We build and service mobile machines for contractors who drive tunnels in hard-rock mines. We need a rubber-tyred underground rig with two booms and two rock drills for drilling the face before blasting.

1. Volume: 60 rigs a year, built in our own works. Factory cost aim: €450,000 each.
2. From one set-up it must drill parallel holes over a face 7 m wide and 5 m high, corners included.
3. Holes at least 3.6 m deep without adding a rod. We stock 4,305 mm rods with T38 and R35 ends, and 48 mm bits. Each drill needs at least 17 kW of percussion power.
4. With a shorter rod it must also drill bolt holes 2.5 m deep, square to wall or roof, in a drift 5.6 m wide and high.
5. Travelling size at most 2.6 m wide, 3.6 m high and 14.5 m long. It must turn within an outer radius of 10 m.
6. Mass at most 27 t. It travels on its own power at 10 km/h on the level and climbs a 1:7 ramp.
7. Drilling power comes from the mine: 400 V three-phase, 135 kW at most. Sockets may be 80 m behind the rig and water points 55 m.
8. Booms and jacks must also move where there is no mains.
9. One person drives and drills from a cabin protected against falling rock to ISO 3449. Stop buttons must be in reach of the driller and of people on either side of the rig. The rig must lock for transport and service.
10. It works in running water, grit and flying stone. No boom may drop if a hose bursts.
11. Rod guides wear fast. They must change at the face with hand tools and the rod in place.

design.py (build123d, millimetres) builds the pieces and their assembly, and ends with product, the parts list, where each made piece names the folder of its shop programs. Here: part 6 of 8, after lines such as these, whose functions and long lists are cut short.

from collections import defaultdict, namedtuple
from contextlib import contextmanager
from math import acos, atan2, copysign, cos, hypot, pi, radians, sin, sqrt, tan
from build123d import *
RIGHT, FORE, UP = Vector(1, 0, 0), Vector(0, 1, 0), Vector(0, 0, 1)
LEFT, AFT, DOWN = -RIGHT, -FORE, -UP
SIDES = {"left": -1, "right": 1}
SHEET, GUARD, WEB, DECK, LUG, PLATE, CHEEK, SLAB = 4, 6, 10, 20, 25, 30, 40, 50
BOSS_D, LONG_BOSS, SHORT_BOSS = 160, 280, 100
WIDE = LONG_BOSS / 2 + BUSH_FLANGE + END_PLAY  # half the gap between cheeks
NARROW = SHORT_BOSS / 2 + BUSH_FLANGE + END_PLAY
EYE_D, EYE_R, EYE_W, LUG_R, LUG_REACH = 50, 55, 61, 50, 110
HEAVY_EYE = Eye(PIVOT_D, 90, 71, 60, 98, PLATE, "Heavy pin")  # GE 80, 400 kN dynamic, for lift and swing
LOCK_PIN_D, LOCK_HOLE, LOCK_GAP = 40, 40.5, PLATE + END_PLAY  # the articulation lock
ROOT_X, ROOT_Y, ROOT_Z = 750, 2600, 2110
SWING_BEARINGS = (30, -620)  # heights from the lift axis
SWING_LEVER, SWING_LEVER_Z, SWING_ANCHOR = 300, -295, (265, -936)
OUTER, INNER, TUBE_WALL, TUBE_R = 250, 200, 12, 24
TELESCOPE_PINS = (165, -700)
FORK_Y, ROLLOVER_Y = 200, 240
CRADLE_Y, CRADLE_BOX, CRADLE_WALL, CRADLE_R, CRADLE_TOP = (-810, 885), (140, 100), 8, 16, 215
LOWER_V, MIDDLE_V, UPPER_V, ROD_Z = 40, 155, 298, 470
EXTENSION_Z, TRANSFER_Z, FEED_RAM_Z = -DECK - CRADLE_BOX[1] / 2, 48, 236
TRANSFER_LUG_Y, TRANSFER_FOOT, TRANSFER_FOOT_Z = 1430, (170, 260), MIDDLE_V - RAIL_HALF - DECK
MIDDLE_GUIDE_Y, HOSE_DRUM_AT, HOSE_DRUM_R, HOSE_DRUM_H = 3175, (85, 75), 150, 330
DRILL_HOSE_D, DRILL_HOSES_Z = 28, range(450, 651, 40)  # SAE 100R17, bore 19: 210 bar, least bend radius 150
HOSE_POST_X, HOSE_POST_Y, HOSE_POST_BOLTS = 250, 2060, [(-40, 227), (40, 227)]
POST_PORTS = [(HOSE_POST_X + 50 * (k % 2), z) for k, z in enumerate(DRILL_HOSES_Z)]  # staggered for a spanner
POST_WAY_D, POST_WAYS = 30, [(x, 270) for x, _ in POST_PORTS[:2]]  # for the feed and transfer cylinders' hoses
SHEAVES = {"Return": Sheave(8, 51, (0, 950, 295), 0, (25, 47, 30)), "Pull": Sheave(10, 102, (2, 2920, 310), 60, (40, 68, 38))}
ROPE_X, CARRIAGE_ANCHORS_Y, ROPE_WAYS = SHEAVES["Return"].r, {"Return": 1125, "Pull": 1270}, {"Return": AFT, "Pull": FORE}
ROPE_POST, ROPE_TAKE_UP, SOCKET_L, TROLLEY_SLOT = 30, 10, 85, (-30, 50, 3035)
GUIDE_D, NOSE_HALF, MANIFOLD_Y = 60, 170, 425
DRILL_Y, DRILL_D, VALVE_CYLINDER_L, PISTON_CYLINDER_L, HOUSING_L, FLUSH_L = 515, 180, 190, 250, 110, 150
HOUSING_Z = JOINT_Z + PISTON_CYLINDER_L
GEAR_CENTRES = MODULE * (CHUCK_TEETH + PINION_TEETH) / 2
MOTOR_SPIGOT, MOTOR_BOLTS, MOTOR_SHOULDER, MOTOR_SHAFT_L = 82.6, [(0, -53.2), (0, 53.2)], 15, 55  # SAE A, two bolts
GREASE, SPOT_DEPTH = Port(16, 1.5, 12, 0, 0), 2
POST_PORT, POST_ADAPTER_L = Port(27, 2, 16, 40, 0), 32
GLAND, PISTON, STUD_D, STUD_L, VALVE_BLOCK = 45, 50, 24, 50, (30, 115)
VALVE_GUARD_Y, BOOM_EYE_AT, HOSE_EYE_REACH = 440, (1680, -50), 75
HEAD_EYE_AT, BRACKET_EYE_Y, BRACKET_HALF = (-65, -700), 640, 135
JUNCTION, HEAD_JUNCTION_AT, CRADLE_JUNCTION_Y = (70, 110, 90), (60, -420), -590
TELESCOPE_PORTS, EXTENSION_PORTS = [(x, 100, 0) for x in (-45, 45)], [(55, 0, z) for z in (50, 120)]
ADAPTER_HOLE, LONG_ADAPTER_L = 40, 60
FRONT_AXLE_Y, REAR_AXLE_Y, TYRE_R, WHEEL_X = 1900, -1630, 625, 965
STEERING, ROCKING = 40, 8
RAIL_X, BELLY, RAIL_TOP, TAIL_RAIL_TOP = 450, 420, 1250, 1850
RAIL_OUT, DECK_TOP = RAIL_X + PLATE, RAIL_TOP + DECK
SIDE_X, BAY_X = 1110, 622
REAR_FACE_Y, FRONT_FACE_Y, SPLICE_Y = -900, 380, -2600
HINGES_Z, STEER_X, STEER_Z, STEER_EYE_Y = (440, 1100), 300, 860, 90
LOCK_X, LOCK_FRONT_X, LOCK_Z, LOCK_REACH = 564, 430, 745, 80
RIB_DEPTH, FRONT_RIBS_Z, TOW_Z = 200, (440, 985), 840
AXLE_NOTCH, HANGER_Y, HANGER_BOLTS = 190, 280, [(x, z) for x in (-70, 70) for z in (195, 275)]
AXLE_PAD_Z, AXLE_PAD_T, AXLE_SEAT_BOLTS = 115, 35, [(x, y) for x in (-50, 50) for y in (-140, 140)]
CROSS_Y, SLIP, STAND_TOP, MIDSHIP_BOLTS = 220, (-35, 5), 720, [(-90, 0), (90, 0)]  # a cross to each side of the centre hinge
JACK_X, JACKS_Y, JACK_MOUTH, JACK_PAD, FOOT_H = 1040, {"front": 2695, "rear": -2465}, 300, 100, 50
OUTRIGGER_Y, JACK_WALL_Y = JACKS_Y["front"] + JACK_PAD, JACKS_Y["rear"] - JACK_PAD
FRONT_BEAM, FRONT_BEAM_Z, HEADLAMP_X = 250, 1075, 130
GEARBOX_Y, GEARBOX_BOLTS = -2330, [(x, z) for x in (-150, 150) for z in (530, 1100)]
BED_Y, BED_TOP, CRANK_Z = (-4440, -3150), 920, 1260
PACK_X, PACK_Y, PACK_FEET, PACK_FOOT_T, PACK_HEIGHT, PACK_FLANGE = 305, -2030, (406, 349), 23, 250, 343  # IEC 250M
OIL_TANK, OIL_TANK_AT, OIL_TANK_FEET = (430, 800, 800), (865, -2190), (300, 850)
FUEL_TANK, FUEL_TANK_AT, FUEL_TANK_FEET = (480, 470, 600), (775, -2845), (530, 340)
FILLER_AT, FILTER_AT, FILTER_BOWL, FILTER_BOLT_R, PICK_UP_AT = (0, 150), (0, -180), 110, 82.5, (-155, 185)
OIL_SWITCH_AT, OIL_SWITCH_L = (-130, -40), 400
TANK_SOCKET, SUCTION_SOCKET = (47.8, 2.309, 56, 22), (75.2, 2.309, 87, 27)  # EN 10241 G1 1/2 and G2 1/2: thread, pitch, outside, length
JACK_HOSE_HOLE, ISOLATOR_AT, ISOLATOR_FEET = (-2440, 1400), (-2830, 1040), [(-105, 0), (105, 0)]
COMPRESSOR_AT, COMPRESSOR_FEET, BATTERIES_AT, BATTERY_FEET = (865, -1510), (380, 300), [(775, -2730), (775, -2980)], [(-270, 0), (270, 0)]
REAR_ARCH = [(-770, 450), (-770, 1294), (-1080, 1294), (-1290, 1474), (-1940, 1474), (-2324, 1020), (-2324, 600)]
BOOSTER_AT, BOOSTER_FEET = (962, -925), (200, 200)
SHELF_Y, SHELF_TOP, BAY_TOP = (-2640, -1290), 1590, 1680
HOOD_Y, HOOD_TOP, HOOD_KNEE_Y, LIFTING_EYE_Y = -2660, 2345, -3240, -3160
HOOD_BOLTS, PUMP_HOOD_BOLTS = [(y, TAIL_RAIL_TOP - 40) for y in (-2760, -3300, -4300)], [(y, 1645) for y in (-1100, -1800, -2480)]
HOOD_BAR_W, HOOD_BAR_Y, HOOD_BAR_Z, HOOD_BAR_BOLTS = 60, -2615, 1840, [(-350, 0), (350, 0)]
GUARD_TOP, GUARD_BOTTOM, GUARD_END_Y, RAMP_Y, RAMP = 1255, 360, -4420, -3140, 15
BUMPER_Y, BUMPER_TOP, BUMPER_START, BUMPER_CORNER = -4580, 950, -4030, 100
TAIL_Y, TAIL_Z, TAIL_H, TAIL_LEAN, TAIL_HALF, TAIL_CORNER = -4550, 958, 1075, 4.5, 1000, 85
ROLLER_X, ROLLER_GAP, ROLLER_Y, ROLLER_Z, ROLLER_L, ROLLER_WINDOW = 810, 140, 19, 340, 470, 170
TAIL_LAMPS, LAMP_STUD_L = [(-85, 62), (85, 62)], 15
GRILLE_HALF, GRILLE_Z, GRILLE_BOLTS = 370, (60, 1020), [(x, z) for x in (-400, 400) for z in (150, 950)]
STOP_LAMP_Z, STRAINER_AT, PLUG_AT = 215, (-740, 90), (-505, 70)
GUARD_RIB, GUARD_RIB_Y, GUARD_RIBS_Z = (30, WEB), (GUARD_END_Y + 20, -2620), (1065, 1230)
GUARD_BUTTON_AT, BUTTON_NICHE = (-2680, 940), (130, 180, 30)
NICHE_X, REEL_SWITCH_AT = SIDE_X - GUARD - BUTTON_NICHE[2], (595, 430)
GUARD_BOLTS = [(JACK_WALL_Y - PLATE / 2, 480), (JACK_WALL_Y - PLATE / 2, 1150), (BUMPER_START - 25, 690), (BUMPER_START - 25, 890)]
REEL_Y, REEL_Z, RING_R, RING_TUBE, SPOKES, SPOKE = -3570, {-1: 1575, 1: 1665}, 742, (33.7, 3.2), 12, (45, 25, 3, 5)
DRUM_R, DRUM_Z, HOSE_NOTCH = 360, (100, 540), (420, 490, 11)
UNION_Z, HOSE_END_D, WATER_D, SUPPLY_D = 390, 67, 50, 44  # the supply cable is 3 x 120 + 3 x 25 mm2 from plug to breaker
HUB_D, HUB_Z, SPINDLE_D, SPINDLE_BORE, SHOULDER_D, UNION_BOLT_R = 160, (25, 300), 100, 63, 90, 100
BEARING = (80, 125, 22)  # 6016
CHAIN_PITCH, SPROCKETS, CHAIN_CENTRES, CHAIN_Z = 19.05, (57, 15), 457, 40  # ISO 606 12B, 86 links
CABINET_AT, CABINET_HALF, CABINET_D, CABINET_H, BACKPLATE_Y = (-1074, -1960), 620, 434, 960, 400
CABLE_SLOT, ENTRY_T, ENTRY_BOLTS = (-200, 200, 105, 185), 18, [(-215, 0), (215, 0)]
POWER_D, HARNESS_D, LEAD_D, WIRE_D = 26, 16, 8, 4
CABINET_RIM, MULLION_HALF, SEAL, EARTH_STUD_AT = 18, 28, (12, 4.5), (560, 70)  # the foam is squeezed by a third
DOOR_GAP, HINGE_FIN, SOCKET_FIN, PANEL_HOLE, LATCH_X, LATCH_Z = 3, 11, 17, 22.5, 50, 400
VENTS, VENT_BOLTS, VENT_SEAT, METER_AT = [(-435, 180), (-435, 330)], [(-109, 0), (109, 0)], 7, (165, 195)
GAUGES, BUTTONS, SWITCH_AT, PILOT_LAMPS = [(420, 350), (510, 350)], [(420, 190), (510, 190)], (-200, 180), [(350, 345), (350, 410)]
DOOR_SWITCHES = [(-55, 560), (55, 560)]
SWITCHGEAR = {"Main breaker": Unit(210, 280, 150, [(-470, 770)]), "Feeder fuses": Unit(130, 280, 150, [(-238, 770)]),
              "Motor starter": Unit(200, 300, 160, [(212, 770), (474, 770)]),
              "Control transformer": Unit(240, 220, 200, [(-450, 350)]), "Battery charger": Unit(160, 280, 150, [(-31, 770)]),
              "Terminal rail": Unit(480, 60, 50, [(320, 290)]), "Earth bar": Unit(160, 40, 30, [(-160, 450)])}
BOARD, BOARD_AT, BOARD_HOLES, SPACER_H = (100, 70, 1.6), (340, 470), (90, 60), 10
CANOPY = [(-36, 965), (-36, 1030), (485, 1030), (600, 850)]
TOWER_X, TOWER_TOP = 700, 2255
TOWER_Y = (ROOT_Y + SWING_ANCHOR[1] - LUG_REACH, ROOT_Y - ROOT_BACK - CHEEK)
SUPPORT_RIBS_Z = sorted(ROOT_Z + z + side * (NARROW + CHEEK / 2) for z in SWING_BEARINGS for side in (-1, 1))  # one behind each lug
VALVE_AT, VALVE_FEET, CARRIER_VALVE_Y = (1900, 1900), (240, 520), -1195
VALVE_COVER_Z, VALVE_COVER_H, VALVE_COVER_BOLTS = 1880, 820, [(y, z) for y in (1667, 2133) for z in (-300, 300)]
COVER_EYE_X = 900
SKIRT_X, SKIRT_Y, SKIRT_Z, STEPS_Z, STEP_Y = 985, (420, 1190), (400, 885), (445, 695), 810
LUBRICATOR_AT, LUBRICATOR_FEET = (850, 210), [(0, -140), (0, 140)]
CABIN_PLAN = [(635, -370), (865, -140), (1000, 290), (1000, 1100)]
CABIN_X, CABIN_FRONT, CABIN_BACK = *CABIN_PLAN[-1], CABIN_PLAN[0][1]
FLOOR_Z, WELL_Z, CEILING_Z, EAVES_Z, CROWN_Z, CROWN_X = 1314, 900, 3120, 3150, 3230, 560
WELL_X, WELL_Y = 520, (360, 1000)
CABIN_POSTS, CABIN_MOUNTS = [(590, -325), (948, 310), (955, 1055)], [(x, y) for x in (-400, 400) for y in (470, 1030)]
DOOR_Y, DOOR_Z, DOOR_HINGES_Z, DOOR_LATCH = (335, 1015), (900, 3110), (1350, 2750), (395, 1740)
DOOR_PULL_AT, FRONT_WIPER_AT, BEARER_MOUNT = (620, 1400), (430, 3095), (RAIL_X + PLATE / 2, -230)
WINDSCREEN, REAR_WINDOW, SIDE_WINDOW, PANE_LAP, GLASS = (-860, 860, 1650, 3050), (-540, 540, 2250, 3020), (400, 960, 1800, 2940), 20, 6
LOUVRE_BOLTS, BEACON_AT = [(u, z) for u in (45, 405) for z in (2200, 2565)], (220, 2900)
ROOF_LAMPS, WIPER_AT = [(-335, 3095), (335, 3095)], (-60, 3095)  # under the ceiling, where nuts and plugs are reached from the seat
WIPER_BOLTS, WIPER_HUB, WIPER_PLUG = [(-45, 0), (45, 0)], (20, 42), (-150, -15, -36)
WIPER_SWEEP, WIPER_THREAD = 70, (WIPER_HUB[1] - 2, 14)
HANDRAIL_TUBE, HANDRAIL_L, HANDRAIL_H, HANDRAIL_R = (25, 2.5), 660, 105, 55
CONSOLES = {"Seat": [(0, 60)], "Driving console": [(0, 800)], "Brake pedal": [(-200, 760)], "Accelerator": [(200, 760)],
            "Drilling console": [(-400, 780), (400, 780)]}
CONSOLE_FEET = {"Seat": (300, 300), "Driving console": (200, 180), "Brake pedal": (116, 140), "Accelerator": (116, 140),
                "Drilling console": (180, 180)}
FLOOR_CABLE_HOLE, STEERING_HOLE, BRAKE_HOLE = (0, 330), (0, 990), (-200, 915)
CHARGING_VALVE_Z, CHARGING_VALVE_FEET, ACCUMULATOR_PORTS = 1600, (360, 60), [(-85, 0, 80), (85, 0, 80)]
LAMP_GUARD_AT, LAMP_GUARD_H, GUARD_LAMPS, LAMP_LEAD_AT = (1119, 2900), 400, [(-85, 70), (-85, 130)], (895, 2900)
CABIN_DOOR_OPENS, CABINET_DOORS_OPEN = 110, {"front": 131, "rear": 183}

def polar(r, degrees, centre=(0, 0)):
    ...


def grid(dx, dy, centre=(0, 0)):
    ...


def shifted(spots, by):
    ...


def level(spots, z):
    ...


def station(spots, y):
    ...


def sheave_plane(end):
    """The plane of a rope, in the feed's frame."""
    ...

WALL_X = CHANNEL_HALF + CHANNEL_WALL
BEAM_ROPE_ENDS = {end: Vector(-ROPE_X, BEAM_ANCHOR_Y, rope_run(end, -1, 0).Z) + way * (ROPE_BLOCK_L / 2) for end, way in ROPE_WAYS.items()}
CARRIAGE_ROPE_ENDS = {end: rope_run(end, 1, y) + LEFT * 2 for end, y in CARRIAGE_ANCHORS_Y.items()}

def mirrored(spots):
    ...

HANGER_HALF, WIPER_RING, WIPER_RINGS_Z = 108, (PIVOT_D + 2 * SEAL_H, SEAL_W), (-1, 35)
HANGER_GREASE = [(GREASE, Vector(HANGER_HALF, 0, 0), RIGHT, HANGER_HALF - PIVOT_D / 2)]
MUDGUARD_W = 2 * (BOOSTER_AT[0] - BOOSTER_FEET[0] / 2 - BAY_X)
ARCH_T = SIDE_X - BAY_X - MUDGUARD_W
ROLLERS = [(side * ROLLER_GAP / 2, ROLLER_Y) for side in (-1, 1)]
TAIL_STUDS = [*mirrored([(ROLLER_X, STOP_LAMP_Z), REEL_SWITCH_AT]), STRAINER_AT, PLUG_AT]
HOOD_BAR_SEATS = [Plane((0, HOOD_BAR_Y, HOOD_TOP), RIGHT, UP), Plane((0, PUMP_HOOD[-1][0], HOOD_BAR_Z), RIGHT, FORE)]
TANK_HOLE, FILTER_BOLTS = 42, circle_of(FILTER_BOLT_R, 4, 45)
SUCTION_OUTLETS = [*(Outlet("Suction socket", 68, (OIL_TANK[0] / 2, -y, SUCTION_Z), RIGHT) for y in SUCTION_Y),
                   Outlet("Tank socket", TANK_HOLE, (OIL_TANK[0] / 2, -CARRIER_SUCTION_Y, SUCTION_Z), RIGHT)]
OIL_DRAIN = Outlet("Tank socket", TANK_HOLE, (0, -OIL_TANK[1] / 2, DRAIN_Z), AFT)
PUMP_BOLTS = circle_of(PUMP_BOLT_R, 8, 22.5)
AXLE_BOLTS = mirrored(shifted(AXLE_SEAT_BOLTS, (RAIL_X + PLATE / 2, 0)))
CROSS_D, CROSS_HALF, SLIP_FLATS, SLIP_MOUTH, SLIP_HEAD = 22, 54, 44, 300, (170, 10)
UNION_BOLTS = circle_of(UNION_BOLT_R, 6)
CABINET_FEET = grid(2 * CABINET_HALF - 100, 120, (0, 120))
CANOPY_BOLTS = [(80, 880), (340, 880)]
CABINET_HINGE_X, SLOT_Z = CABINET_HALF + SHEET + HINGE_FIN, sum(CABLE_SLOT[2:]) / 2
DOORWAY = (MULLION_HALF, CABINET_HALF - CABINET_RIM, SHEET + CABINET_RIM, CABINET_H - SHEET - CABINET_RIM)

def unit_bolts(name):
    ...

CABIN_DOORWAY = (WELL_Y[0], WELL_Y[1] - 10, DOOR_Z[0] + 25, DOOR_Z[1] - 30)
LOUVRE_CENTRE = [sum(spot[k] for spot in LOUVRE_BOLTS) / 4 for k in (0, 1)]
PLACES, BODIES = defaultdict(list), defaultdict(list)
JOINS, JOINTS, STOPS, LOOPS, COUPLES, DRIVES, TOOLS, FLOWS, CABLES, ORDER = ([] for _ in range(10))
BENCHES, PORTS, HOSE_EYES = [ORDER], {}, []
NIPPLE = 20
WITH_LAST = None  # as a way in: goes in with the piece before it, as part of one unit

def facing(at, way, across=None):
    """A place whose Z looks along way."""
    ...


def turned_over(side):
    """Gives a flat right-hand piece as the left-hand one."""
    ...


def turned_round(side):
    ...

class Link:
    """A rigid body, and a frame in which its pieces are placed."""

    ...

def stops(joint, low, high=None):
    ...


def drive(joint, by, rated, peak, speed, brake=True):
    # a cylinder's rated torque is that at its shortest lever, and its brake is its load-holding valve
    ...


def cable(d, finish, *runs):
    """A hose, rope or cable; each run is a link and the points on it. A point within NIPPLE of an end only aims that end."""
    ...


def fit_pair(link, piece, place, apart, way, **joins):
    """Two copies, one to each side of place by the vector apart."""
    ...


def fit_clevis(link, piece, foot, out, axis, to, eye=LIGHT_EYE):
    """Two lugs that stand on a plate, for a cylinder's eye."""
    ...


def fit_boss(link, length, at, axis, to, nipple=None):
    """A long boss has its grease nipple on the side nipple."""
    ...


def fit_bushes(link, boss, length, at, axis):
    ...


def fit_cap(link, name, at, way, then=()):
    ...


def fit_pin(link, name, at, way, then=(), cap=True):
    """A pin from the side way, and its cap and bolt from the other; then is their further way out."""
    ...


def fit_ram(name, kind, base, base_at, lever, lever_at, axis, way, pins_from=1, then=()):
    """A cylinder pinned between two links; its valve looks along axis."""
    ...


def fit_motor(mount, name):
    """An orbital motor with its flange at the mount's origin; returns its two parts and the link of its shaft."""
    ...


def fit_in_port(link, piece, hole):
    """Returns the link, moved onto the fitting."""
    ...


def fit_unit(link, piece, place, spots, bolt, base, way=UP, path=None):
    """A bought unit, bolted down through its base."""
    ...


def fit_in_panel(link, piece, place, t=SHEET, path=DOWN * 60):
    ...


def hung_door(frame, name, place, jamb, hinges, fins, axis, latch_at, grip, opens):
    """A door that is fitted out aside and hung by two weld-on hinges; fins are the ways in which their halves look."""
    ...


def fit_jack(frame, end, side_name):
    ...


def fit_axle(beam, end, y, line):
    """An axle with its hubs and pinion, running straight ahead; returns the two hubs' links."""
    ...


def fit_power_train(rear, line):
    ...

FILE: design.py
@contextmanager
def fitted_tank(frame, name, size, at, spots, halves, *switches):
    """Each half is a wall and its outlets, each switch a piece and its place on the lid; gives the top of the lid."""
    tank = frame.moved(Pos(at))
    with tank.group(f"{name.lower()} tank", [UP * 10, RIGHT * 900]):
        base, walls, top = tank.fit(f"{name} tank base"), [], tank.moved(Pos(Z=GUARD + size[2] + WEB))
        for turn, (piece, outlets) in zip((0, 180), halves):
            half = tank.moved(Pos(Z=GUARD) * Rot(Z=turn))
            walls.append(half.fit(piece, weld=[base, *walls]))
            for outlet in outlets:
                socket = half.moved(facing(outlet.at, outlet.out))
                socket.fit(outlet.socket, weld=walls[-1])
                if outlet is OIL_DRAIN:
                    socket.fit("Drain plug", Pos(Z=TANK_SOCKET[3]))
        lid, screwed_in = top.fit(f"{name} tank lid", Pos(Z=-WEB), weld=walls), [("Filler breather", FILLER_AT), *switches]
        for _, spot in screwed_in:
            top.fit("Tank socket", Pos(*spot), weld=lid)
        for piece, spot in screwed_in:
            top.fit(piece, Pos(*spot, TANK_SOCKET[3]))
        yield top
    tank.fasten("Bolt M10x20", level(grid(*spots), GUARD), UP)


TAIL = Pos(0, TAIL_Y, TAIL_Z) * Rot(X=-TAIL_LEAN)
STRAINER, PLUG = (facing((x, 0, z), AFT) * Rot(Z=turn) for (x, z), turn in ((STRAINER_AT, -35), (PLUG_AT, 8)))


def reel_place(side):
    return facing((side * RAIL_OUT, REEL_Y, REEL_Z[side]), RIGHT * side)


def fit_lock_lugs(frame, x, face_y, out, bulkhead):
    place = Pos(x, face_y + out.Y * LOCK_REACH, LOCK_Z) * turned_round(out.Y)
    fit_pair(frame, "Lock lug", place, UP * ((LOCK_GAP + DECK) / 2), out, weld=bulkhead)


def stow_lock_bar(rear):
    lock = rear.moved(Pos(0, REAR_FACE_Y + LOCK_REACH, LOCK_Z))
    lock.fit("Lock bar", Pos(Z=-LOCK_GAP / 2), [FORE * 200, RIGHT * 1800])
    for side in (-1, 1):
        fit_pin(lock, "Lock pin", (side * LOCK_X, 0, 0), UP, [FORE * 300, RIGHT * (side * 700)])


def weld_rear_frame(rear):
    """Returns the reel spindles."""
    rail_x, spindles, bumpers = RIGHT * (RAIL_X + PLATE / 2), {}, []
    bulkhead = rear.fit("Rear bulkhead", Pos(Y=REAR_FACE_Y))
    rails = fit_pair(rear, "Rear rail", Location(), rail_x, AFT, weld=bulkhead)
    for z in HINGES_Z:
        rear.fit("Frame rib", Pos(0, REAR_FACE_Y - PLATE - RIB_DEPTH, z), UP * 900, weld=[bulkhead, *rails])
    fit_pair(rear, "Axle cross plate", Pos(0, REAR_AXLE_Y, TYRE_R), FORE * (HANGER_Y + SLAB + PLATE / 2), UP, weld=rails)
    rear.fit("Transmission plate", Pos(Y=GEARBOX_Y), UP * 900, weld=rails)
    tails = [rear.fit(f"{name.capitalize()} tail rail", Pos(rail_x * side), AFT, weld=rails[side > 0]) for name, side in SIDES.items()]
    rear.fit("Engine bed", Pos(Z=BED_TOP), UP * 900, weld=tails)
    deck = rear.fit("Rear deck", Pos(Z=RAIL_TOP), weld=[bulkhead, *rails])
    tongues = [rear.fit("Hinge tongue", Pos(Z=z), FORE, weld=bulkhead) for z in HINGES_Z]
    bosses = [fit_boss(rear, SHORT_BOSS, (0, 0, z), way, tongue) for z, way, tongue in zip(HINGES_Z, (DOWN, UP), tongues)]
    rear.fit("Bearing stand", Pos(Y=-FRONT_FACE_Y), [UP * 50, FORE * 700], weld=tongues[0])
    rib = rear.fit("Frame rib", Pos(0, BUMPER_Y + WEB, TOW_Z), AFT, weld=tails)
    ledge = rear.fit("Bumper top", Pos(0, BUMPER_Y + WEB, BUMPER_TOP), AFT, weld=tails)
    for (name, side), rail, tail in zip(SIDES.items(), rails, tails):
        out = RIGHT * side
        fit_clevis(rear, "Cylinder lug", (side * STEER_X, REAR_FACE_Y, STEER_Z), FORE, UP, bulkhead)
        fit_lock_lugs(rear, side * LOCK_X, REAR_FACE_Y, FORE, bulkhead)
        spindles[side] = rear.fit("Reel spindle", reel_place(side), out, weld=tail)
        rear.fit("Lifting eye", Pos(side * rail_x.X, LIFTING_EYE_Y, TAIL_RAIL_TOP), weld=tail)
        wall = rear.fit("Jack wall", Pos(Y=JACK_WALL_Y - PLATE / 2) * turned_round(side), out, weld=rail)
        bay = rear.fit("Bay side", Pos(X=side * (BAY_X - WEB / 2)), weld=deck)
        mudguard = rear.fit("Rear mudguard", Pos(X=side * (BAY_X + MUDGUARD_W / 2)), out, weld=bay)
        rear.weld_nuts(10, level(grid(*BOOSTER_FEET, (side * BOOSTER_AT[0], BOOSTER_AT[1])), REAR_ARCH[1][1]), DOWN, mudguard)
        shelf = rear.fit("Tank shelf" if side > 0 else "Cabinet shelf", Pos(Z=SHELF_TOP), out, weld=bay)
        rear.fit("Wheel arch", Pos(X=side * (SIDE_X - ARCH_T / 2)), out, weld=[mudguard, shelf])
        floor = rear.fit("Fuel tank floor" if side > 0 else "Battery floor", way=out, weld=[tail, wall])
        bumpers.append(rear.fit(f"{name.capitalize()} bumper", way=AFT, weld=[rib, ledge, *bumpers]))
    fit_pair(rear, "Tow lug", Pos(0, BUMPER_Y, TOW_Z), UP * 50, AFT, weld=bumpers)
    tail = rear.moved(TAIL)
    sheet = tail.fit("Tail panel", weld=tails)
    tail.weld_nuts(10, station(GRILLE_BOLTS, GUARD), FORE, sheet, [UP * 1200])
    tail.fit("Tail ledge", Pos(Z=TAIL_H), weld=sheet)
    tail.fit("Handrail", facing((HANDRAIL_L / 2 + 30 - TAIL_HALF, 0, TAIL_H - 25), AFT), AFT, weld=sheet)
    for z in (ROLLER_Z - GUARD, ROLLER_Z + ROLLER_L):
        fit_pair(tail, "Roller shelf", Pos(Z=z), RIGHT * ROLLER_X, AFT, weld=sheet)
    for boss, z in zip(bosses, HINGES_Z):
        fit_bushes(rear, boss, SHORT_BOSS, (0, 0, z), UP)
    return spindles


def build_reel(rear, name, side, spindle, wound, core, housing):
    post = rear.moved(reel_place(side))
    motor, rotor = fit_motor(post.moved(Pos(CHAIN_CENTRES, 0, -PLATE)), f"{name} motor")
    sprocket = rotor.fit("Motor sprocket", Pos(Z=MOTOR_SHOULDER))
    rotor.fit("Shaft washer", Pos(Z=MOTOR_SHAFT_L))
    rotor.fasten("Bolt M8x20", [(0, 0, MOTOR_SHAFT_L + 3)], UP)
    reel = post.hinge(name, name, (0, 0, HUB_Z[0]), UP).moved(Pos(Z=-HUB_Z[0]))
    with reel.group(name, UP * 700):
        hub = reel.fit("Reel hub", Pos(Z=HUB_Z[0]))
        discs = [reel.fit("Reel disc", Pos(Z=z), way, weld=hub) for z, way in ((DRUM_Z[0] + 30, DOWN), (HUB_Z[1], UP))]
        drum = reel.fit("Reel drum", weld=discs)
        reel.fit("Reel disc", Pos(Z=UNION_Z), weld=drum)
        wheel = reel.fit("Reel sprocket", Pos(Z=CHAIN_Z), DOWN, weld=hub)
        for z, way in ((DRUM_Z[0] + SPOKE[1] / 2, DOWN), (DRUM_Z[1] - SPOKE[1] / 2, UP)):
            spokes = [reel.fit("Reel spoke", Rot(Z=360 * k / SPOKES) * Pos(DRUM_R, 0, z), WITH_LAST if k else way, weld=drum) for k in range(SPOKES)]
            first = reel.fit("Reel ring", Pos(Z=z), way, weld=spokes[:SPOKES // 2])
            reel.fit("Reel ring", Rot(Z=180) * Pos(Z=z), way, weld=[first, *spokes[SPOKES // 2:]])
        reel.fit("Drum lip", Pos(Z=DRUM_Z[1]), weld=drum)
        for z, way in ((HUB_Z[0], DOWN), (HUB_Z[1] - BEARING[2], UP)):
            reel.fit("Bearing outer ring", Pos(Z=z), way, press=hub)
            post.fit("Bearing inner ring", Pos(Z=z), WITH_LAST, press=spindle)  # a push fit between shoulder and core
    post.fit(core, Pos(Z=HUB_Z[1]))
    reel.fit(housing, Pos(Z=UNION_Z), WITH_LAST)
    reel.fasten("Bolt M10x20", level(UNION_BOLTS, UNION_Z + WEB), UP)
    post.fasten("Core nut", [(0, 0, -PLATE)], DOWN, DOWN * 100)
    BENCHES[-1].append({"put": [], "in_place": "threaded"})
    chain = post.fit("Reel chain", Pos(Z=CHAIN_Z), WITH_LAST)
    BENCHES[-1].append({"put": [], "in_place": "wound"})
    reel.fit(wound, way=WITH_LAST)
    COUPLES.append({"follows": f"{name} motor", "drive": name, "between": [sprocket, wheel], "belt": chain})
    drive(name, motor, 600, 1300, 120, brake=False)
    return reel


CABINET = Pos(*CABINET_AT, SHELF_TOP) * Rot(Z=-90)


def build_cabinet(cabinet):
    """Returns the two doors."""
    door_y, hinge_y, hinges_z, doors = -DOOR_GAP - SHEET, -DOOR_GAP - SHEET / 2, (150, 660), []
    with cabinet.group("cabinet", UP):
        floor = cabinet.fit("Cabinet floor")
        shell = cabinet.fit("Cabinet shell", way=FORE, weld=floor)
        cabinet.fit("Cabinet back plate", Pos(Y=BACKPLATE_Y), AFT, weld=shell)
        top = cabinet.fit("Cabinet top", Pos(Z=CABINET_H), weld=shell)
        for way in (LEFT, RIGHT):
            cabinet.weld_nuts(8, [(way.X * CABINET_HALF, y, z) for y, z in CANOPY_BOLTS], -way, shell)
        with cabinet.group("cabinet front", AFT):
            cabinet.fit("Door switch plate", Pos(Y=SHEET), FORE, weld=cabinet.fit("Cabinet front", weld=[floor, shell, top]))
        cabinet.fit("Cable entry", facing((0, CABINET_D, SLOT_Z), AFT), [AFT * 200, RIGHT * 315, AFT * 600])
        cabinet.fasten("Bolt M8x20", station(shifted(ENTRY_BOLTS, (0, SLOT_Z)), CABINET_D + SHEET), FORE)
        for name, unit in SWITCHGEAR.items():
            for x, z in unit.spots:
                fit_unit(cabinet, name, facing((x, BACKPLATE_Y, z), AFT), unit_bolts(name), "Bolt M8x20", 12,
                         [UP * 210, RIGHT * (copysign(sum(DOORWAY[:2]) / 2, x) - x), UP * 600])
        board = cabinet.moved(facing((BOARD_AT[0], BACKPLATE_Y, BOARD_AT[1]), AFT))
        board.fasten("Board spacer", level(grid(*BOARD_HOLES), 0), UP)
        board.fit("Stop relay board", Pos(Z=SPACER_H))
        board.fasten("Cap screw M3x6", level(grid(*BOARD_HOLES), SPACER_H + BOARD[2]), UP)
        for x, z in DOOR_SWITCHES:
            fit_in_panel(cabinet, "Door switch", facing((x, SHEET, z), AFT), path=[DOWN * 60, RIGHT * (3 * x), UP * 400])
    cabinet.fasten("Bolt M10x20", level(CABINET_FEET, SHEET), UP, [UP * 40, AFT * 400])
    fittings = {-1: [("Main switch", SWITCH_AT)],
                1: [(piece, at) for piece, spots in (("Hour meter", GAUGES), ("Push button", BUTTONS), ("Pilot lamp", PILOT_LAMPS)) for at in spots]}
    for side, end, panels in ((-1, "front", [("Cabinet vent", at) for at in VENTS]), (1, "rear", [("Meter panel", METER_AT)])):
        hinges = [(side * CABINET_HINGE_X, hinge_y, z) for z in hinges_z]
        latch = facing((side * LATCH_X, door_y, LATCH_Z), AFT, LEFT * side)
        with hung_door(cabinet, f"cabinet {end} door", Pos(Y=-DOOR_GAP), shell, hinges, [LEFT * side] * 2, UP * side, latch, "Latch knob",
                       CABINET_DOORS_OPEN[end]) as (door, leaf):
            door.fit("Earth stud", facing((side * EARTH_STUD_AT[0], -DOOR_GAP, EARTH_STUD_AT[1]), FORE), FORE, weld=leaf)
            for _, at in panels:
                door.weld_nuts(8, station(shifted(VENT_BOLTS, at), -DOOR_GAP), FORE, leaf)
            door.fit("Cabinet door seal", facing((side * sum(DOORWAY[:2]) / 2, -DOOR_GAP, CABINET_H / 2), FORE), FORE, glue=leaf)
            for piece, (x, z) in panels:
                fit_unit(door, piece, facing((x, door_y, z), AFT), VENT_BOLTS, "Bolt M8x20", VENT_SEAT)
            for piece, (x, z) in fittings[side]:
                fit_in_panel(door, piece, facing((x, door_y, z), AFT))
        doors.append(door)
    rib_x = CABINET_HALF + SHEET + WEB / 2
    with cabinet.group("cabinet canopy", UP):
        canopy = cabinet.fit("Cabinet canopy")
        fit_pair(cabinet, "Canopy rib", Location(), RIGHT * rib_x, DOWN, weld=canopy)
        cabinet.fit("Canopy skirt", Pos(-CABINET_HALF - 170, CANOPY[0][0], 0), DOWN, weld=canopy)
    for way in (LEFT, RIGHT):
        cabinet.fasten("Bolt M8x20", [(way.X * (rib_x + WEB / 2), y, z) for y, z in CANOPY_BOLTS], way, [way * 40, DOWN * 400])
    return doors


def fit_tail(tail):
    tail.fit("Tail grille", way=AFT)
    tail.fasten("Bolt M10x20", station(GRILLE_BOLTS, -SHEET), AFT)
    for name, side in SIDES.items():
        gate = tail.moved(Pos(side * ROLLER_X, 0, ROLLER_Z))
        for k, (x, y) in enumerate(ROLLERS, 1):
            gate.fit("Roller axle", Pos(x, y), AFT)
            gate.hinge(f"{name} guide roller {k}", f"{name} guide roller {k}", (x, y, 0), UP).fit("Guide roller", way=WITH_LAST)
        gate.fasten("Bolt M10x20", level(ROLLERS, -GUARD), DOWN, [DOWN * 30, FORE * 200])
        gate.fasten("Bolt M10x20", level(ROLLERS, ROLLER_L + GUARD), UP, [UP * 50, AFT * 200])
        gate.fasten("Reversing lamp", level(TAIL_LAMPS, ROLLER_L + GUARD), UP, [UP * (LAMP_STUD_L + 1), FORE * 100])
        gate.fasten("Nut M10", level(TAIL_LAMPS, ROLLER_L), DOWN, [DOWN * 20, FORE * 200])
        tail.fit("Stop lamp", facing((side * ROLLER_X, 0, STOP_LAMP_Z), AFT), AFT)
        tail.fit("Reel switch", facing((side * REEL_SWITCH_AT[0], 0, REEL_SWITCH_AT[1]), AFT), AFT)
    tail.fit("Water strainer", STRAINER, AFT)
    tail.fit("Power plug", PLUG, AFT)
    tail.fasten("Nut M10", station(TAIL_STUDS, GUARD), FORE, [FORE * 150, UP * 1200])


def build_rear(rear):
    """The rear frame and all that it carries; returns its axle and hubs, the drive line, the cabinet's doors and the reels."""
    spindles = weld_rear_frame(rear)
    centre = (0, REAR_AXLE_Y, TYRE_R)
    beam = Link(rear.hinge("rear axle rocking", "rear axle", centre, FORE, (-ROCKING, ROCKING), holds_by="load").name)  # it follows uneven ground
    line = Link(rear.hinge("rear drive line", "rear drive line", (0, GEARBOX_Y, TYRE_R), FORE).name)
    with rear.group("rear axle", DOWN * 900):
        hubs = fit_axle(beam, "rear", REAR_AXLE_Y, line)
        for way in (FORE, AFT):
            with rear.group(f"axle hanger {len(PLACES['Axle hanger']) + 1}", way):
                plate = rear.moved(Pos(Vector(centre) + way * (HANGER_Y + SLAB / 2)))
                bush = rear.moved(facing(Vector(centre) + way * HANGER_Y, way))
                bush.fit("Axle bush", way=DOWN, press=plate.fit("Axle hanger"))  # its inlet in line with the nipple
                for z, out in zip(WIPER_RINGS_Z, (DOWN, UP)):
                    bush.fit("Lip seal 80", Pos(Z=z), out * 100)
                fit_in_port(plate, "Grease nipple", *HANGER_GREASE)
    for way in (FORE, AFT):
        rear.fasten("Bolt M20x70", station(shifted(HANGER_BOLTS, (0, TYRE_R)), REAR_AXLE_Y + way.Y * (HANGER_Y + SLAB + PLATE)), way,
                    [way * 90, DOWN * 600])
    stops("rear axle rocking", ("Rear axle-1", "Rear rail-2"), ("Rear axle-1", "Rear rail-1"))
    fit_tail(rear.moved(TAIL))
    for name in SIDES:
        fit_jack(rear, "rear", name)
    floor, ledge = GUARD_BOTTOM + WEB, REAR_ARCH[1][1] + GUARD
    with fitted_tank(rear, "Fuel", FUEL_TANK, (*FUEL_TANK_AT, floor), FUEL_TANK_FEET, 2 * [("Fuel tank wall", [])]) as lid:
        lid.fit("Fuel dip pipe", Pos(*PICK_UP_AT))
    fit_unit(rear, "Battery isolator", facing((-RAIL_OUT, *ISOLATOR_AT), LEFT), ISOLATOR_FEET, "Bolt M10x20", 8)
    for x, y in BATTERIES_AT:
        fit_unit(rear, "Starter battery", Pos(-x, y, floor), BATTERY_FEET, "Bolt M10x20", WEB, [UP * 10, LEFT * 900], [UP * 300, LEFT * 900])
    reels = [build_reel(rear, "water reel", -1, spindles[-1], "Water hose", "Swivel core", "Water swivel"),
             build_reel(rear, "cable reel", 1, spindles[1], "Trailing cable", "Slip ring core", "Slip ring housing")]
    fit_power_train(rear, line)
    for name, side in SIDES.items():
        pack = rear.moved(Pos(side * PACK_X, PACK_Y, DECK_TOP))
        flange = pack.moved(facing((0, PACK_FLANGE, PACK_HEIGHT), FORE, LEFT))
        shaft = flange.hinge(f"{name} pump shaft", f"{name} pump shaft", (0, 0, 0), UP)
        with pack.group(f"{name} power pack", UP):
            motor = pack.fit("Pump motor"), shaft.fit("Pump motor rotor", way=WITH_LAST)
            flange.fit("Pump set")
            shaft.fit("Pump rotor", way=WITH_LAST)
            flange.fasten("Bolt M16x40", level(PUMP_BOLTS, 20), UP)
        drive(shaft.name, motor, 355, 900, 8880, brake=False)
        for row in (PACK_FEET[1] / 2, -PACK_FEET[1] / 2):
            pack.fasten("Bolt M20x60", level(mirrored([(PACK_FEET[0] / 2, row)]), PACK_FOOT_T), UP, [UP * 61, AFT * (row + 517), UP * 900])
    fit_unit(rear, "Valve bank", Pos(0, CARRIER_VALVE_Y, DECK_TOP), grid(*VALVE_FEET), "Bolt M12x30", 12)
    with rear.group("engine hood", UP * 900):
        fit_pair(rear, "Engine hood side", Location(), RIGHT * (RAIL_OUT + SHEET / 2), None, weld=rear.fit("Engine hood top"))
    with rear.group("pump hood frame", UP * 900):
        walls = fit_pair(rear, "Pump hood side", Location(), RIGHT * (BAY_X + SHEET / 2), None,
                         weld=rear.fit("Pump hood bar", HOOD_BAR_SEATS[0].location))
        rear.fit("Pump hood bar", HOOD_BAR_SEATS[1].location, FORE, weld=walls)
    for half, spots in ((RAIL_OUT, HOOD_BOLTS), (BAY_X, PUMP_HOOD_BOLTS)):
        for way in (LEFT, RIGHT):
            rear.fasten("Bolt M10x20", [(way.X * (half + SHEET), y, z) for y, z in spots], way, [way * 28, UP * 900])
    rear.fit("Pump hood top", way=UP * 900)
    for seat in HOOD_BAR_SEATS:
        rear.moved(seat.location).fasten("Bolt M10x20", level(HOOD_BAR_BOLTS, SHEET), UP)
    halves = [("Oil tank outer wall", [OIL_DRAIN]), ("Oil tank inner wall", SUCTION_OUTLETS)]
    with fitted_tank(rear, "Oil", OIL_TANK, (*OIL_TANK_AT, SHELF_TOP), OIL_TANK_FEET, halves, ("Oil switch", OIL_SWITCH_AT)) as lid:
        fit_unit(lid, "Return filter", Pos(*FILTER_AT), FILTER_BOLTS, "Bolt M10x20", WEB)
    fit_unit(rear, "Compressor", Pos(*COMPRESSOR_AT, SHELF_TOP), grid(*COMPRESSOR_FEET), "Bolt M10x20", 10)
    for side, piece in ((-1, "Water booster"), (1, "Oil cooler")):
        seat = rear.moved(Pos(side * BOOSTER_AT[0], BOOSTER_AT[1], ledge))
        seat.fit(piece)
        for way in (LEFT, RIGHT):
            seat.fasten("Bolt M10x30", [(x, y, WEB) for x, y in grid(*BOOSTER_FEET) if x * way.X > 0], UP, [UP * 40, way * 90, UP * 1200])
    doors = build_cabinet(rear.moved(CABINET))
    for name, side in SIDES.items():
        niche = facing((side * NICHE_X, *GUARD_BUTTON_AT), RIGHT * side)
        with rear.group(f"{name} reel guard", RIGHT * side):
            guard = rear.fit(f"{name.capitalize()} reel guard", Pos(X=side * SIDE_X))
            rear.fit("Button niche", niche, LEFT * side, weld=guard)
            for z in GUARD_RIBS_Z:
                rear.fit("Guard rib", Pos(side * (SIDE_X + GUARD_RIB[1] / 2), 0, z), RIGHT * side, weld=guard)
            fit_in_panel(rear, "Stop button", niche)
        rear.fasten("Bolt M10x20", [(side * SIDE_X, y, z) for y, z in GUARD_BOLTS], RIGHT * side)
    return beam, hubs, line, doors, reels


def weld_front_frame(front):
    rail_x = RIGHT * (RAIL_X + PLATE / 2)
    bulkhead = front.fit("Front bulkhead", Pos(Y=FRONT_FACE_Y))
    for z in HINGES_Z:
        fit_pair(front, "Hinge fork", Pos(Z=z), UP * (NARROW + CHEEK / 2), AFT, weld=bulkhead)
    fit_lock_lugs(front, LOCK_FRONT_X, FRONT_FACE_Y, AFT, bulkhead)
    rails = fit_pair(front, "Front rail", Location(), rail_x, FORE, weld=bulkhead)
    for z in FRONT_RIBS_Z:
        front.fit("Frame rib", Pos(0, FRONT_FACE_Y + PLATE, z), UP * 900, weld=[bulkhead, *rails])
    outrigger = front.fit("Outrigger plate", Pos(Y=OUTRIGGER_Y), FORE, weld=rails)
    fit_pair(front, "Beam cap", FRONT_BEAM_AT, RIGHT * (JACK_X + WEB / 2), None, weld=front.fit("Front beam", FRONT_BEAM_AT, FORE, weld=outrigger))
    deck = front.fit("Front deck", Pos(Z=RAIL_TOP), weld=[bulkhead, outrigger, *rails])
    face = front.fit("Boom support", Pos(Y=TOWER_Y[1]), weld=deck)
    back = front.fit("Tower back", Pos(Y=TOWER_Y[0]), weld=deck)
    front.fit("Tower rib", Pos(0, TOWER_Y[0] - PLATE, ROOT_Z + SWING_LEVER_Z), AFT, weld=back)
    walls = fit_pair(front, "Tower side", Location(), RIGHT * (TOWER_X - PLATE / 2), None, weld=[deck, face, back])
    for z in SUPPORT_RIBS_Z:
        front.fit("Support rib", Pos(0, TOWER_Y[1], z), weld=[face, *walls])
    for side, rail, wall in zip((-1, 1), rails, walls):
        out, support = RIGHT * side, front.moved(Pos(side * ROOT_X, ROOT_Y, ROOT_Z))
        fit_clevis(front, "Steering lug", (side * STEER_X, FRONT_FACE_Y, STEER_Z), AFT, UP, bulkhead)
        bearer = front.fit("Cabin bearer", Pos(rail_x * side), AFT, weld=bulkhead)
        front.fit("Bearer pad", Pos(side * BEARER_MOUNT[0], BEARER_MOUNT[1], RAIL_TOP), weld=bearer)
        front.fit("Axle seat", Pos(side * rail_x.X, FRONT_AXLE_Y, TYRE_R + AXLE_PAD_Z), DOWN, weld=rail)
        for z in SWING_BEARINGS:
            fit_pair(support, "Support lug", Pos(Z=z), UP * (NARROW + CHEEK / 2), FORE, weld=face)
        fit_clevis(support, "Heavy lug", (-side * SWING_ANCHOR[0], SWING_ANCHOR[1] - LUG_REACH, SWING_LEVER_Z), FORE, UP, back, HEAVY_EYE)
        for z in SUPPORT_RIBS_Z:
            front.fit("Wing gusset", Pos(side * TOWER_X, TOWER_Y[1], z) * turned_over(side), out, weld=[face, wall])
        front.fit("Front mudguard", Pos(X=side * (SIDE_X + TOWER_X) / 2), out, weld=wall)
        skirt = front.fit("Step skirt", Pos(side * RAIL_OUT, sum(SKIRT_Y) / 2, SKIRT_Z[0]) * turned_round(side), out, weld=rail)
        front.fit("Side platform", Pos(Z=SKIRT_Z[0] + WEB / 2) * turned_over(side), out, weld=skirt)
        for z in STEPS_Z if side < 0 else ():
            front.fit("Step", Pos(-SKIRT_X, STEP_Y, z), out, weld=skirt)


FRONT_BEAM_AT = Pos(0, OUTRIGGER_Y + PLATE + FRONT_BEAM / 2, FRONT_BEAM_Z)
CHARGING_VALVE = facing((0, TOWER_Y[0] - PLATE, CHARGING_VALVE_Z), AFT)


def facet_place(side, front, back):
    """The middle plane of a slanted cabin wall, X along it from its front edge; outside is Y times side."""
    angle = atan2(back[1] - front[1], side * (back[0] - front[0])) * 180 / pi
    return Pos(side * front[0], front[1]) * Rot(Z=angle) * Pos(Y=side * SHEET / 2)


def guard_lamps(side):
    """Two lamps inside a guard and one under it: the foot of each, and the way it stands."""
    (x, y), (_, y_under), half = *GUARD_LAMPS, LAMP_GUARD_H / 2
    return (Vector(side * x, y, half), DOWN), (Vector(side * x, y, -half), UP), (Vector(side * x, y_under, -half - GUARD), DOWN)


WIPER_SEATS = [facing((WIPER_AT[0], CABIN_BACK - SHEET, WIPER_AT[1]), AFT),
               *(facing((x, CABIN_FRONT + SHEET, z), FORE, LEFT) for x, z in mirrored([FRONT_WIPER_AT]))]

def build_cabin(front):
    skin_x, floor_top, doorway_y = CABIN_X + SHEET, FLOOR_Z + WEB, 560
    hinges = [(-skin_x - HINGE_FIN, DOOR_Y[1] + 11, z) for z in DOOR_HINGES_Z]
    quarters = {side: front.moved(facet_place(side, CABIN_PLAN[2], CABIN_PLAN[1])) for side in (-1, 1)}
    guards = {side: front.moved(Pos(side * LAMP_GUARD_AT[0], CABIN_FRONT + SHEET, LAMP_GUARD_AT[1])) for side in (-1, 1)}
    mounts = CABIN_MOUNTS + mirrored([BEARER_MOUNT])
    front.fasten("Cabin mount", level(mounts, DECK_TOP), UP)
    with front.group("cabin", UP * 1500):
        floor = front.fit("Cabin floor", Pos(Z=FLOOR_Z))
        posts = [front.fit("Cabin post", Pos(x, y, floor_top), weld=floor) for x, y in mirrored(CABIN_POSTS)]
        decks = [floor, front.fit("Cabin ceiling", Pos(Z=CEILING_Z), weld=posts)]
        halves = {side: front.fit("Cabin front", Pos(Y=CABIN_FRONT + SHEET / 2) * turned_round(side), FORE, weld=decks) for side in (-1, 1)}
        back = front.fit("Cabin back", Pos(Y=CABIN_BACK), AFT, weld=decks)
        walls = {}
        for side, quarter in quarters.items():
            out, corner = FORE * side, front.moved(facet_place(side, CABIN_PLAN[1], CABIN_PLAN[0]))
            well = front.fit("Step well", Pos(X=side * (CABIN_X + WELL_X) / 2), DOWN, weld=floor)
            front.fit("Step riser", Pos(X=side * (WELL_X - SHEET / 2)), DOWN, weld=[floor, well])
            walls[side] = front.fit("Cabin window side" if side > 0 else "Cabin door side", Pos(X=side * CABIN_X), RIGHT * side, weld=[*decks, well])
            for link, piece in ((quarter, "quarter"), (corner, "corner")):
                sheet = link.fit(f"Cabin {piece}", way=out, weld=decks)
                link.fit(f"{piece.capitalize()} waist rail", Pos(out * ((SHEET + WEB) / 2)), out, weld=sheet)
            guards[side].fit("Lamp guard", turned_over(side), FORE, weld=halves[side])
        front.fit("Cabin roof", weld=[*halves.values(), back])
        front.fit("Handrail", facing((-skin_x, CABIN_FRONT - 25, 1930), LEFT, UP), LEFT, weld=walls[-1])
        for side, quarter in quarters.items():
            out = FORE * side
            quarter.fit("Air conditioner", facing((LOUVRE_CENTRE[0], -side * SHEET / 2, LOUVRE_CENTRE[1]), -out), RIGHT * 200 - out * 500)
            quarter.fit("Cabin louvre", Pos(out * SHEET), out)
            quarter.fasten("Bolt M8x20", station(LOUVRE_BOLTS, side * 1.5 * SHEET), out)
            quarter.fit("Beacon", facing((BEACON_AT[0], side * SHEET / 2, BEACON_AT[1]), out, LEFT * side), out)
            quarter.fasten("Nut M10", station([BEACON_AT], -side * SHEET / 2), -out, out * -500)
            front.fit("Lamp grommet", facing((side * LAMP_LEAD_AT[0], CABIN_FRONT, LAMP_LEAD_AT[1]), FORE), FORE, snap=halves[side])
            for at, way in guard_lamps(side):
                guards[side].fit("Work lamp", facing(at, way), [way * 35, FORE * 300])
                guards[side].fasten("Nut M10", [at - way * GUARD], -way, [way * -15, FORE * 300])
        for x, y in (FLOOR_CABLE_HOLE, STEERING_HOLE, BRAKE_HOLE):
            front.fit("Hose grommet", facing((x, y, floor_top), DOWN), DOWN, snap=floor)
        for piece, spots in CONSOLES.items():
            for x, y in spots:
                fit_unit(front, piece, Pos(x, y, floor_top), grid(*CONSOLE_FEET[piece]), "Bolt M10x20", WEB, [UP * 360, FORE * 1500],
                         [UP * 40, FORE * (doorway_y - y), LEFT * 1600])
        front.fit("Windscreen", Pos(Y=CABIN_FRONT + SHEET + GLASS), FORE, glue=[*halves.values()])
        front.fit("Side window", Pos(X=skin_x) * Rot(Z=90), RIGHT, glue=walls[1])
        for piece in ("Rear window", "Rear window trim"):
            front.fit(piece, Pos(Y=CABIN_BACK - SHEET), AFT, glue=back)
        for x, z in ROOF_LAMPS:
            front.fit("Roof lamp", facing((x, CABIN_BACK - SHEET, z), AFT), AFT)
        front.fasten("Nut M10", station(ROOF_LAMPS, CABIN_BACK), FORE, [FORE * (doorway_y - CABIN_BACK), DOWN * 300, LEFT * 1800])
        for name, place in zip(("rear wiper", "left wiper", "right wiper"), WIPER_SEATS):
            seat = front.moved(place)
            arm = seat.hinge(name, name, (0, 0, 0), UP, (-WIPER_SWEEP / 2, WIPER_SWEEP / 2), WIPER_SWEEP / 2)
            motor = (front.fit("Wiper motor", place, [FORE * (doorway_y - place.position.Y), DOWN * 300, LEFT * 1800]),
                     arm.fit("Wiper spindle", way=WITH_LAST))
            seat.fasten("Bolt M8x20", level(WIPER_BOLTS, 0), UP)
            arm.fit("Wiper")
            arm.fasten("Nut M10", [(0, 0, WIPER_HUB[1])], UP)
            drive(name, motor, 8, 30, 90)
    for x, y in mounts:
        front.fasten("Bolt M16x40", [(x, y, floor_top)], UP, [UP * 50, RIGHT * (x / 2), FORE * (doorway_y - y), LEFT * 1800])
    place = Pos(X=-skin_x - DOOR_GAP)
    latch = facing((-skin_x - DOOR_GAP - SHEET, *DOOR_LATCH), LEFT, AFT)
    with hung_door(front, "cabin door", place, walls[-1], hinges, (AFT, RIGHT), DOWN, latch, "Latch handle", CABIN_DOOR_OPENS) as (door, leaf):
        door.fit("Handrail", place * facing((0, *DOOR_PULL_AT), RIGHT, UP), RIGHT, weld=leaf)
        door.fit("Cabin door seal", place * facing((0, sum(CABIN_DOORWAY[:2]) / 2, sum(CABIN_DOORWAY[2:]) / 2), RIGHT), RIGHT, glue=leaf)
        door.fit("Door window", place, RIGHT, glue=leaf)
        door.fit("Door window trim", place * Pos(X=-SHEET), LEFT, glue=leaf)


def fit_hinge_shaft(rear, rear_line, front, line):
    """Each cross takes half the steering angle, so that both axles turn evenly."""
    back, ahead = (0, -CROSS_Y, TYRE_R), (0, CROSS_Y, TYRE_R)
    rear_cross = rear_line.hinge("rear cross", "rear cross", back, RIGHT)
    sleeve = rear_cross.hinge("slip sleeve", "slip sleeve", (0, 0, 0), UP)
    shaft = sleeve.slide("drive shaft slip", "slip shaft", (0, SLIP_MOUTH, 0), FORE, SLIP)
    front_cross = shaft.hinge("front cross", "front cross", (0, 2 * CROSS_Y, 0), UP)
    rear_line.fit("Centre drive shaft", Pos(back), FORE * 1500)
    rear_cross.fit("Drive shaft cross", way=WITH_LAST)
    stops("drive shaft slip", (sleeve.fit("Slip sleeve", way=WITH_LAST), shaft.fit("Slip shaft", Pos(Y=2 * CROSS_Y), WITH_LAST)))
    spider = front_cross.fit("Drive shaft cross", way=WITH_LAST)
    driven = line.fit("Front drive shaft", Pos(ahead), WITH_LAST)
    for frame, way in ((rear, FORE), (front, AFT)):
        frame.fit("Midship bearing", facing(UP * TYRE_R - way * FRONT_FACE_Y, way), WITH_LAST)
    LOOPS.append({"between": [front_cross.name, line.name], "at": list(ahead), "axis": list(RIGHT)})
    COUPLES.append({"follows": line.name, "drive": rear_line.name, "ratio": 1, "between": [driven, spider]})


def build_front(rear, rear_line):
    """The front frame, its hinge with the rear one, and the cabin; returns it and its hubs."""
    front = rear.hinge("steering", "front frame", (0, 0, HINGES_Z[1]), UP, (-STEERING, STEERING)).moved(Pos(Z=-HINGES_Z[1]))
    line = Link(front.hinge("front drive line", "front drive line", (0, FRONT_AXLE_Y, TYRE_R), FORE).name)
    fit_hinge_shaft(rear, rear_line, front, line)
    with front.group("front frame", FORE * 1900):
        weld_front_frame(front)
        hubs = fit_axle(front, "front", FRONT_AXLE_Y, line)
        front.fasten("Bolt M20x60", level(shifted(AXLE_BOLTS, (0, FRONT_AXLE_Y)), TYRE_R + AXLE_PAD_Z - AXLE_PAD_T), DOWN)
        fit_cap(front, "Short pin", (0, 0, HINGES_Z[0]), UP)
    fit_pin(front, "Short pin", (0, 0, HINGES_Z[0]), DOWN, cap=False)
    fit_pin(front, "Short pin", (0, 0, HINGES_Z[1]), UP)
    for frame, way in ((rear, FORE), (front, AFT)):
        for x, z in shifted(MIDSHIP_BOLTS, (0, TYRE_R)):
            frame.fasten("Bolt M16x50", [(x, way.Y * (DECK - FRONT_FACE_Y), z)], way, [way * 60, RIGHT * (15 * x)])
    for name, side in SIDES.items():
        out = RIGHT * side
        base, eye = (side * STEER_X, REAR_FACE_Y + LUG_REACH, STEER_Z), (side * STEER_X, STEER_EYE_Y, STEER_Z)
        ram = fit_ram(f"{name} steering", "Steering", rear, base, front, eye, UP, [out * 200, FORE * 130, UP * 250, out * 800],
                      then=[out * 150, FORE * 300, out * 800])
        fit_jack(front, "front", name)
        fit_unit(front, "Valve bank", facing((side * TOWER_X, *VALVE_AT), out), grid(*VALVE_FEET), "Bolt M12x30", 12)
        with front.group(f"{name} valve cover", out):
            cover = front.fit("Valve cover", Pos(Z=VALVE_COVER_Z) * turned_over(side))
            top = front.fit("Valve cover top", Pos(Z=VALVE_COVER_Z + (VALVE_COVER_H - SHEET) / 2) * turned_over(side), weld=cover)
            front.fit("Cover eye", Pos(side * COVER_EYE_X, VALVE_AT[0], VALVE_COVER_Z + VALVE_COVER_H / 2), weld=top)
        front.fasten("Bolt M10x20", [(side * (TOWER_X + SHEET), y, VALVE_COVER_Z + z) for y, z in VALVE_COVER_BOLTS], out)
        place = Pos(side * LUBRICATOR_AT[0], LUBRICATOR_AT[1], SKIRT_Z[0] + WEB) * turned_round(-side)
        fit_unit(front, "Shank lubricator", place, LUBRICATOR_FEET, "Bolt M10x20", 10)
        front.moved(place).fit("Lubricator control", facing((-125, 0, 290), LEFT), LEFT)
        front.moved(FRONT_BEAM_AT).fit("Work lamp", Pos(side * HEADLAMP_X, 0, FRONT_BEAM / 2))
    drive("steering", ram, 50000, 80000, 12)
    stow_lock_bar(rear)
    fit_unit(front, "Charging valve", CHARGING_VALVE, grid(*CHARGING_VALVE_FEET), "Bolt M12x30", 12)
    build_cabin(front)
    return front, hubs


# ---------------------------------------------------------------- hoses, ropes and cables

GREEN_HOSE, POWER_CABLE, LEAD, EARTH = "#1d4a36 rubber", "#e06a1c rubber", "black plastic", "green yellow plastic"
BUNDLE_D, SMALL_BUNDLE_D, MAIN_HOSE_D, TWIN_HOSE_D = 72, 56, 36, 20
DRILL_BUNDLE_D = 90  # the drill's six hoses and the pairs of the feed and transfer cylinders
SUCTION_D, RETURN_D, FILTER_HOSE_D, COOLANT_D = 76, 50, 64, 50  # bores 63, 38, 50 and 40


def on(link, side, *points):
    """A run on one side of a link."""
    return link, *((side * x, y, z) for x, y, z in points)


def hose(d, *runs):
    cable(d, RUBBER, *runs)


def lead(d, *runs):
    cable(d, LEAD, *runs)


def port(name):
    """The way into a cylinder's valve."""
    return PORTS[name], (NIPPLE, 0, 0), (0, 0, 0)


def slack(length, before, after):
    """Two runs, and between them a loop of this length that hangs by its weight."""
    a, b = Vector(before[0].point(before[-1])), Vector(after[0].point(after[1]))
    chord = (b - a).normalized()
    sag = (DOWN + chord * (0.8 * chord.Z)).normalized() * (0.38 * sqrt(length ** 2 - (b - a).length ** 2))
    return before, (Link(before[0].name), a + (b - a) * 0.28 + sag), (Link(after[0].name), a + (b - a) * 0.72 + sag), after


# Both bundles are 3100 long from the bracket's eye to the strap, which lie 2500 apart with the feed drawn back and nose down.
# The first points of a loop go with the bracket, the others with the upper beam.
FEED_LOOPS = {"left": ([(590, 825, -400), (535, 1375, -510)], [(305, 4075, -605), (305, 3525, -240)]),
              "right": ([(570, 790, -430), (350, 1315, -550)], [(290, 3960, -600), (415, 3210, -325)])}
LIFT_LOOPS = {"left": [(210, 520, -250), (300, 560, -600), (260, 400, -690)], "right": [(200, 440, -250), (250, 300, -480)]}
ROLLOVER_LOOPS = {"left": [(30, 230, -440)], "right": [(30, 170, -590), (30, 400, -570)]}
BUNDLE_END = [(292, 2560, 440), (288, 2440, 510)]  # here its hoses fan out to the post


def hose_feed(name, inward, upper, trolley, carriage):
    (x, y), r = HOSE_DRUM_AT, HOSE_DRUM_R + DRILL_HOSE_D / 2
    nose = CHEEK / 2 - SPOT_DEPTH + POST_ADAPTER_L
    for port_x, z in POST_PORTS:
        hose(DRILL_HOSE_D, on(upper, inward, *BUNDLE_END, (port_x, HOSE_POST_Y + nose + NIPPLE, z), (port_x, HOSE_POST_Y + nose, z)))
        cable(DRILL_HOSE_D, GREEN_HOSE, on(upper, inward, (port_x, HOSE_POST_Y - nose, z)),
              on(trolley, inward, (x + r, y + 40, z), *level([polar(r, -15 * k, (x, y)) for k in range(13)], z), (x - r, y + 40, z)),
              on(carriage, inward, (x - r, MANIFOLD_Y - 50, z)))
    drill = carriage.moved(facing((0, DRILL_Y, ROD_Z), FORE, LEFT))
    outlets = [on(carriage, inward, (x - r, MANIFOLD_Y + 50, z)) for z in (575, 595, 615, 635, 655)]
    hose(TWIN_HOSE_D, outlets[0], (drill, (100, 150, 90), (145, 50, 220), (GEAR_CENTRES, 0, HOUSING_Z - 145)))  # rotation
    hose(TWIN_HOSE_D, outlets[1], (drill, (-145, 150, 50), (-190, 60, 125)), port(f"{name} return"))
    hose(TWIN_HOSE_D, outlets[2], (drill, (0, 200, 120), (0, 215, 300)), port(f"{name} percussion"))
    hose(HARNESS_D, outlets[3], (drill, (120, 200, 250), (105, 215, 500)), port(f"{name} mist"))
    hose(TWIN_HOSE_D, outlets[4], (drill, (-30, 225, 350), (-10, 190, 630)), port(f"{name} water"))
    for end, way in ROPE_WAYS.items():
        rope, pitch = SHEAVES[end][:2]
        wrap = [polar(pitch, way.Y * 15 * k) for k in range(13)]
        lead_in = -way.Y * pitch / 4
        cable(rope, STEEL, (carriage, CARRIAGE_ROPE_ENDS[end] + way * (ROPE_TAKE_UP + SOCKET_L)),
              (trolley.moved(sheave_plane(end).location), *level([(pitch, lead_in), *wrap, (-pitch, lead_in)], 0)),
              (upper, BEAM_ROPE_ENDS[end] + way * (ROPE_TAKE_UP * (end == "Return") + SOCKET_L)))
    to_feed, to_transfer = ([*BUNDLE_END, *((way_x, HOSE_POST_Y + out, z) for out in (50, 0, -50))] for way_x, z in POST_WAYS)
    hose(TWIN_HOSE_D, on(upper, inward, *to_transfer, (250, 1800, 200), (180, 1400, 60), (80, 1270, 45),
                         (0, TRANSFER_LUG_Y - STUD_L - NIPPLE, TRANSFER_Z), (0, TRANSFER_LUG_Y - STUD_L, TRANSFER_Z)))
    groove = [(WALL_X + 16, y, HOSE_POST_BOLTS[0][1]) for y in (1620, 1500, 400, 200)]
    hose(TWIN_HOSE_D, on(upper, inward, *to_feed, (180, 1860, groove[0][2]), *groove, (150, -15, 230), (105, -150, 235),
                         (0, -STUD_L - NIPPLE, FEED_RAM_Z), (0, -STUD_L, FEED_RAM_Z)))


def hose_boom(name, side, front, outer, inner, wrist, fork, bracket, deck, upper, trolley, carriage):
    inward, (w, length, height), bank_z = -side, JUNCTION, VALVE_AT[1] - 285
    root_x, eye_x, cradle_x = (LONG_BOSS + height) / 2, OUTER / 2 + WEB + HOSE_EYE_REACH, (CRADLE_BOX[0] + height) / 2
    (head_x, head_y), head_z, eye_z = HEAD_JUNCTION_AT, -WEB - (INNER + height) / 2, -INNER / 2 - WEB - HOSE_EYE_REACH
    ring = WIDE + CHEEK / 2, BRACKET_EYE_Y, -BRACKET_HALF - HOSE_EYE_REACH

    # Drill and feed
    to_head = slack(2550, on(outer, side, (275, -165, -360), (255, 105, -265), (250, 325, -315), (225, 605, -630), (225, 1000, -600),
                             (175, 1270, -715)), (inner, (-65, -1025, -320), (*HEAD_EYE_AT, eye_z), (-70, -425, -395)))
    to_cradle = slack(2100, to_head[-1], on(bracket, inward, (-195, 735, -350), ring, *FEED_LOOPS[name][0]))
    strap = [(300, 2790, 210), (297, 2735, 275)]
    hose(DRILL_BUNDLE_D, on(front, side, (770, 1850, bank_z), (855, 2000, 1430), (1035, 2295, 1410)), *to_head[:-1], *to_cradle,
         on(upper, inward, *FEED_LOOPS[name][1], *strap, *BUNDLE_END))
    cable(DRILL_BUNDLE_D + 10, "white plastic", on(upper, inward, *strap))  # the strap round the bundle
    hose_feed(name, inward, upper, trolley, carriage)

    # Boom and wrist
    hose(TWIN_HOSE_D, on(front, side, (790, 1900, bank_z), (755, 1920, 1555), (TOWER_X - PLATE / 2, VALVE_AT[0], 1510), (535, 1910, 1555)),
         port(f"{name} swing"))
    hose(BUNDLE_D, on(front, side, (770, 1950, bank_z), (910, 2100, 1425), (1075, 2380, 1470)),
         on(outer, side, (280, -175, -200), (245, 100, -50), (root_x, VALVE_GUARD_Y - length / 2, 0)))
    hose(TWIN_HOSE_D, on(outer, side, (root_x, VALVE_GUARD_Y + 25, -w / 2), *LIFT_LOOPS[name]), port(f"{name} lift"))
    for x, face, _ in TELESCOPE_PORTS:
        tip = [(x, TELESCOPE_PINS[0], -face - LONG_ADAPTER_L - out) for out in (NIPPLE, 0)]
        hose(TWIN_HOSE_D, on(outer, side, (root_x + x / 3, VALVE_GUARD_Y - 25, -w / 2), (190 + x / 3, 370, -180), (110 + x / 2, 215, -265), *tip))
    hose(SMALL_BUNDLE_D, *slack(1950, on(outer, side, (root_x, VALVE_GUARD_Y + length / 2, 0), (195, 850, -70), (200, 1300, -20),
                                         (eye_x, *BOOM_EYE_AT), (230, 1835, -275)), (inner, (60, -870, -265), (head_x, head_y - length / 2, head_z))))
    hose(TWIN_HOSE_D, (inner, (head_x - w / 2, head_y + 30, head_z), (-110, -395, -150), (-185, -455, -5), (-195, -500, 160)), port(f"{name} tilt"))
    hose(TWIN_HOSE_D, (inner, (head_x + w / 2, head_y, head_z), (195, -250, -360)), (wrist, (440, -120, -510)), port(f"{name} feed swing"))
    hose(TWIN_HOSE_D, (inner, (head_x, head_y + length / 2, head_z), (55, -220, -250)), (wrist, *ROLLOVER_LOOPS[name]),
         (fork, (0, 230, -290), (0, ROLLOVER_Y + 25, -170)))

    # Cradle
    hose(SMALL_BUNDLE_D, *slack(2150, (inner, (head_x, head_y, head_z - height / 2), (60, -400, -380)), on(bracket, side, (400, 300, -300))),
         on(deck, side, (420, CRADLE_JUNCTION_Y, -185), (cradle_x + height / 2 + NIPPLE, CRADLE_JUNCTION_Y, EXTENSION_Z),
            (cradle_x + height / 2, CRADLE_JUNCTION_Y, EXTENSION_Z)))
    for k, (face, _, z) in enumerate(EXTENSION_PORTS):
        y, start = CRADLE_Y[0] + z, [(cradle_x, CRADLE_JUNCTION_Y + 50 * k - 25, EXTENSION_Z - w / 2 - out) for out in (0, NIPPLE)]
        hose(TWIN_HOSE_D, on(deck, side, *start, (190, y + 100, -225), (255, y + 25, -150),
                             *((face + LONG_ADAPTER_L + out, y, EXTENSION_Z) for out in (NIPPLE, 0))))
    hose(TWIN_HOSE_D, on(deck, side, (cradle_x, CRADLE_JUNCTION_Y + length / 2, EXTENSION_Z), (115, 0, -70), (130, 400, -90), (210, 560, -170)),
         port(f"{name} pivot"))


def across_hinge(rear, front, side, k):
    """The k-th line of a side: off the rear deck, in a loop past the hinge, and forward inside the front frame."""
    x, z = 300 + 45 * (k % 3), 1065 + 48 * (k // 3)
    return on(rear, side, (x + 60, REAR_FACE_Y + 30, z + 260), (x + 170, -560, z + 20)), on(front, side, (x + 150, -120, z - 60),
            (x, FRONT_FACE_Y - 150, z), (x, FRONT_FACE_Y + 150, z))
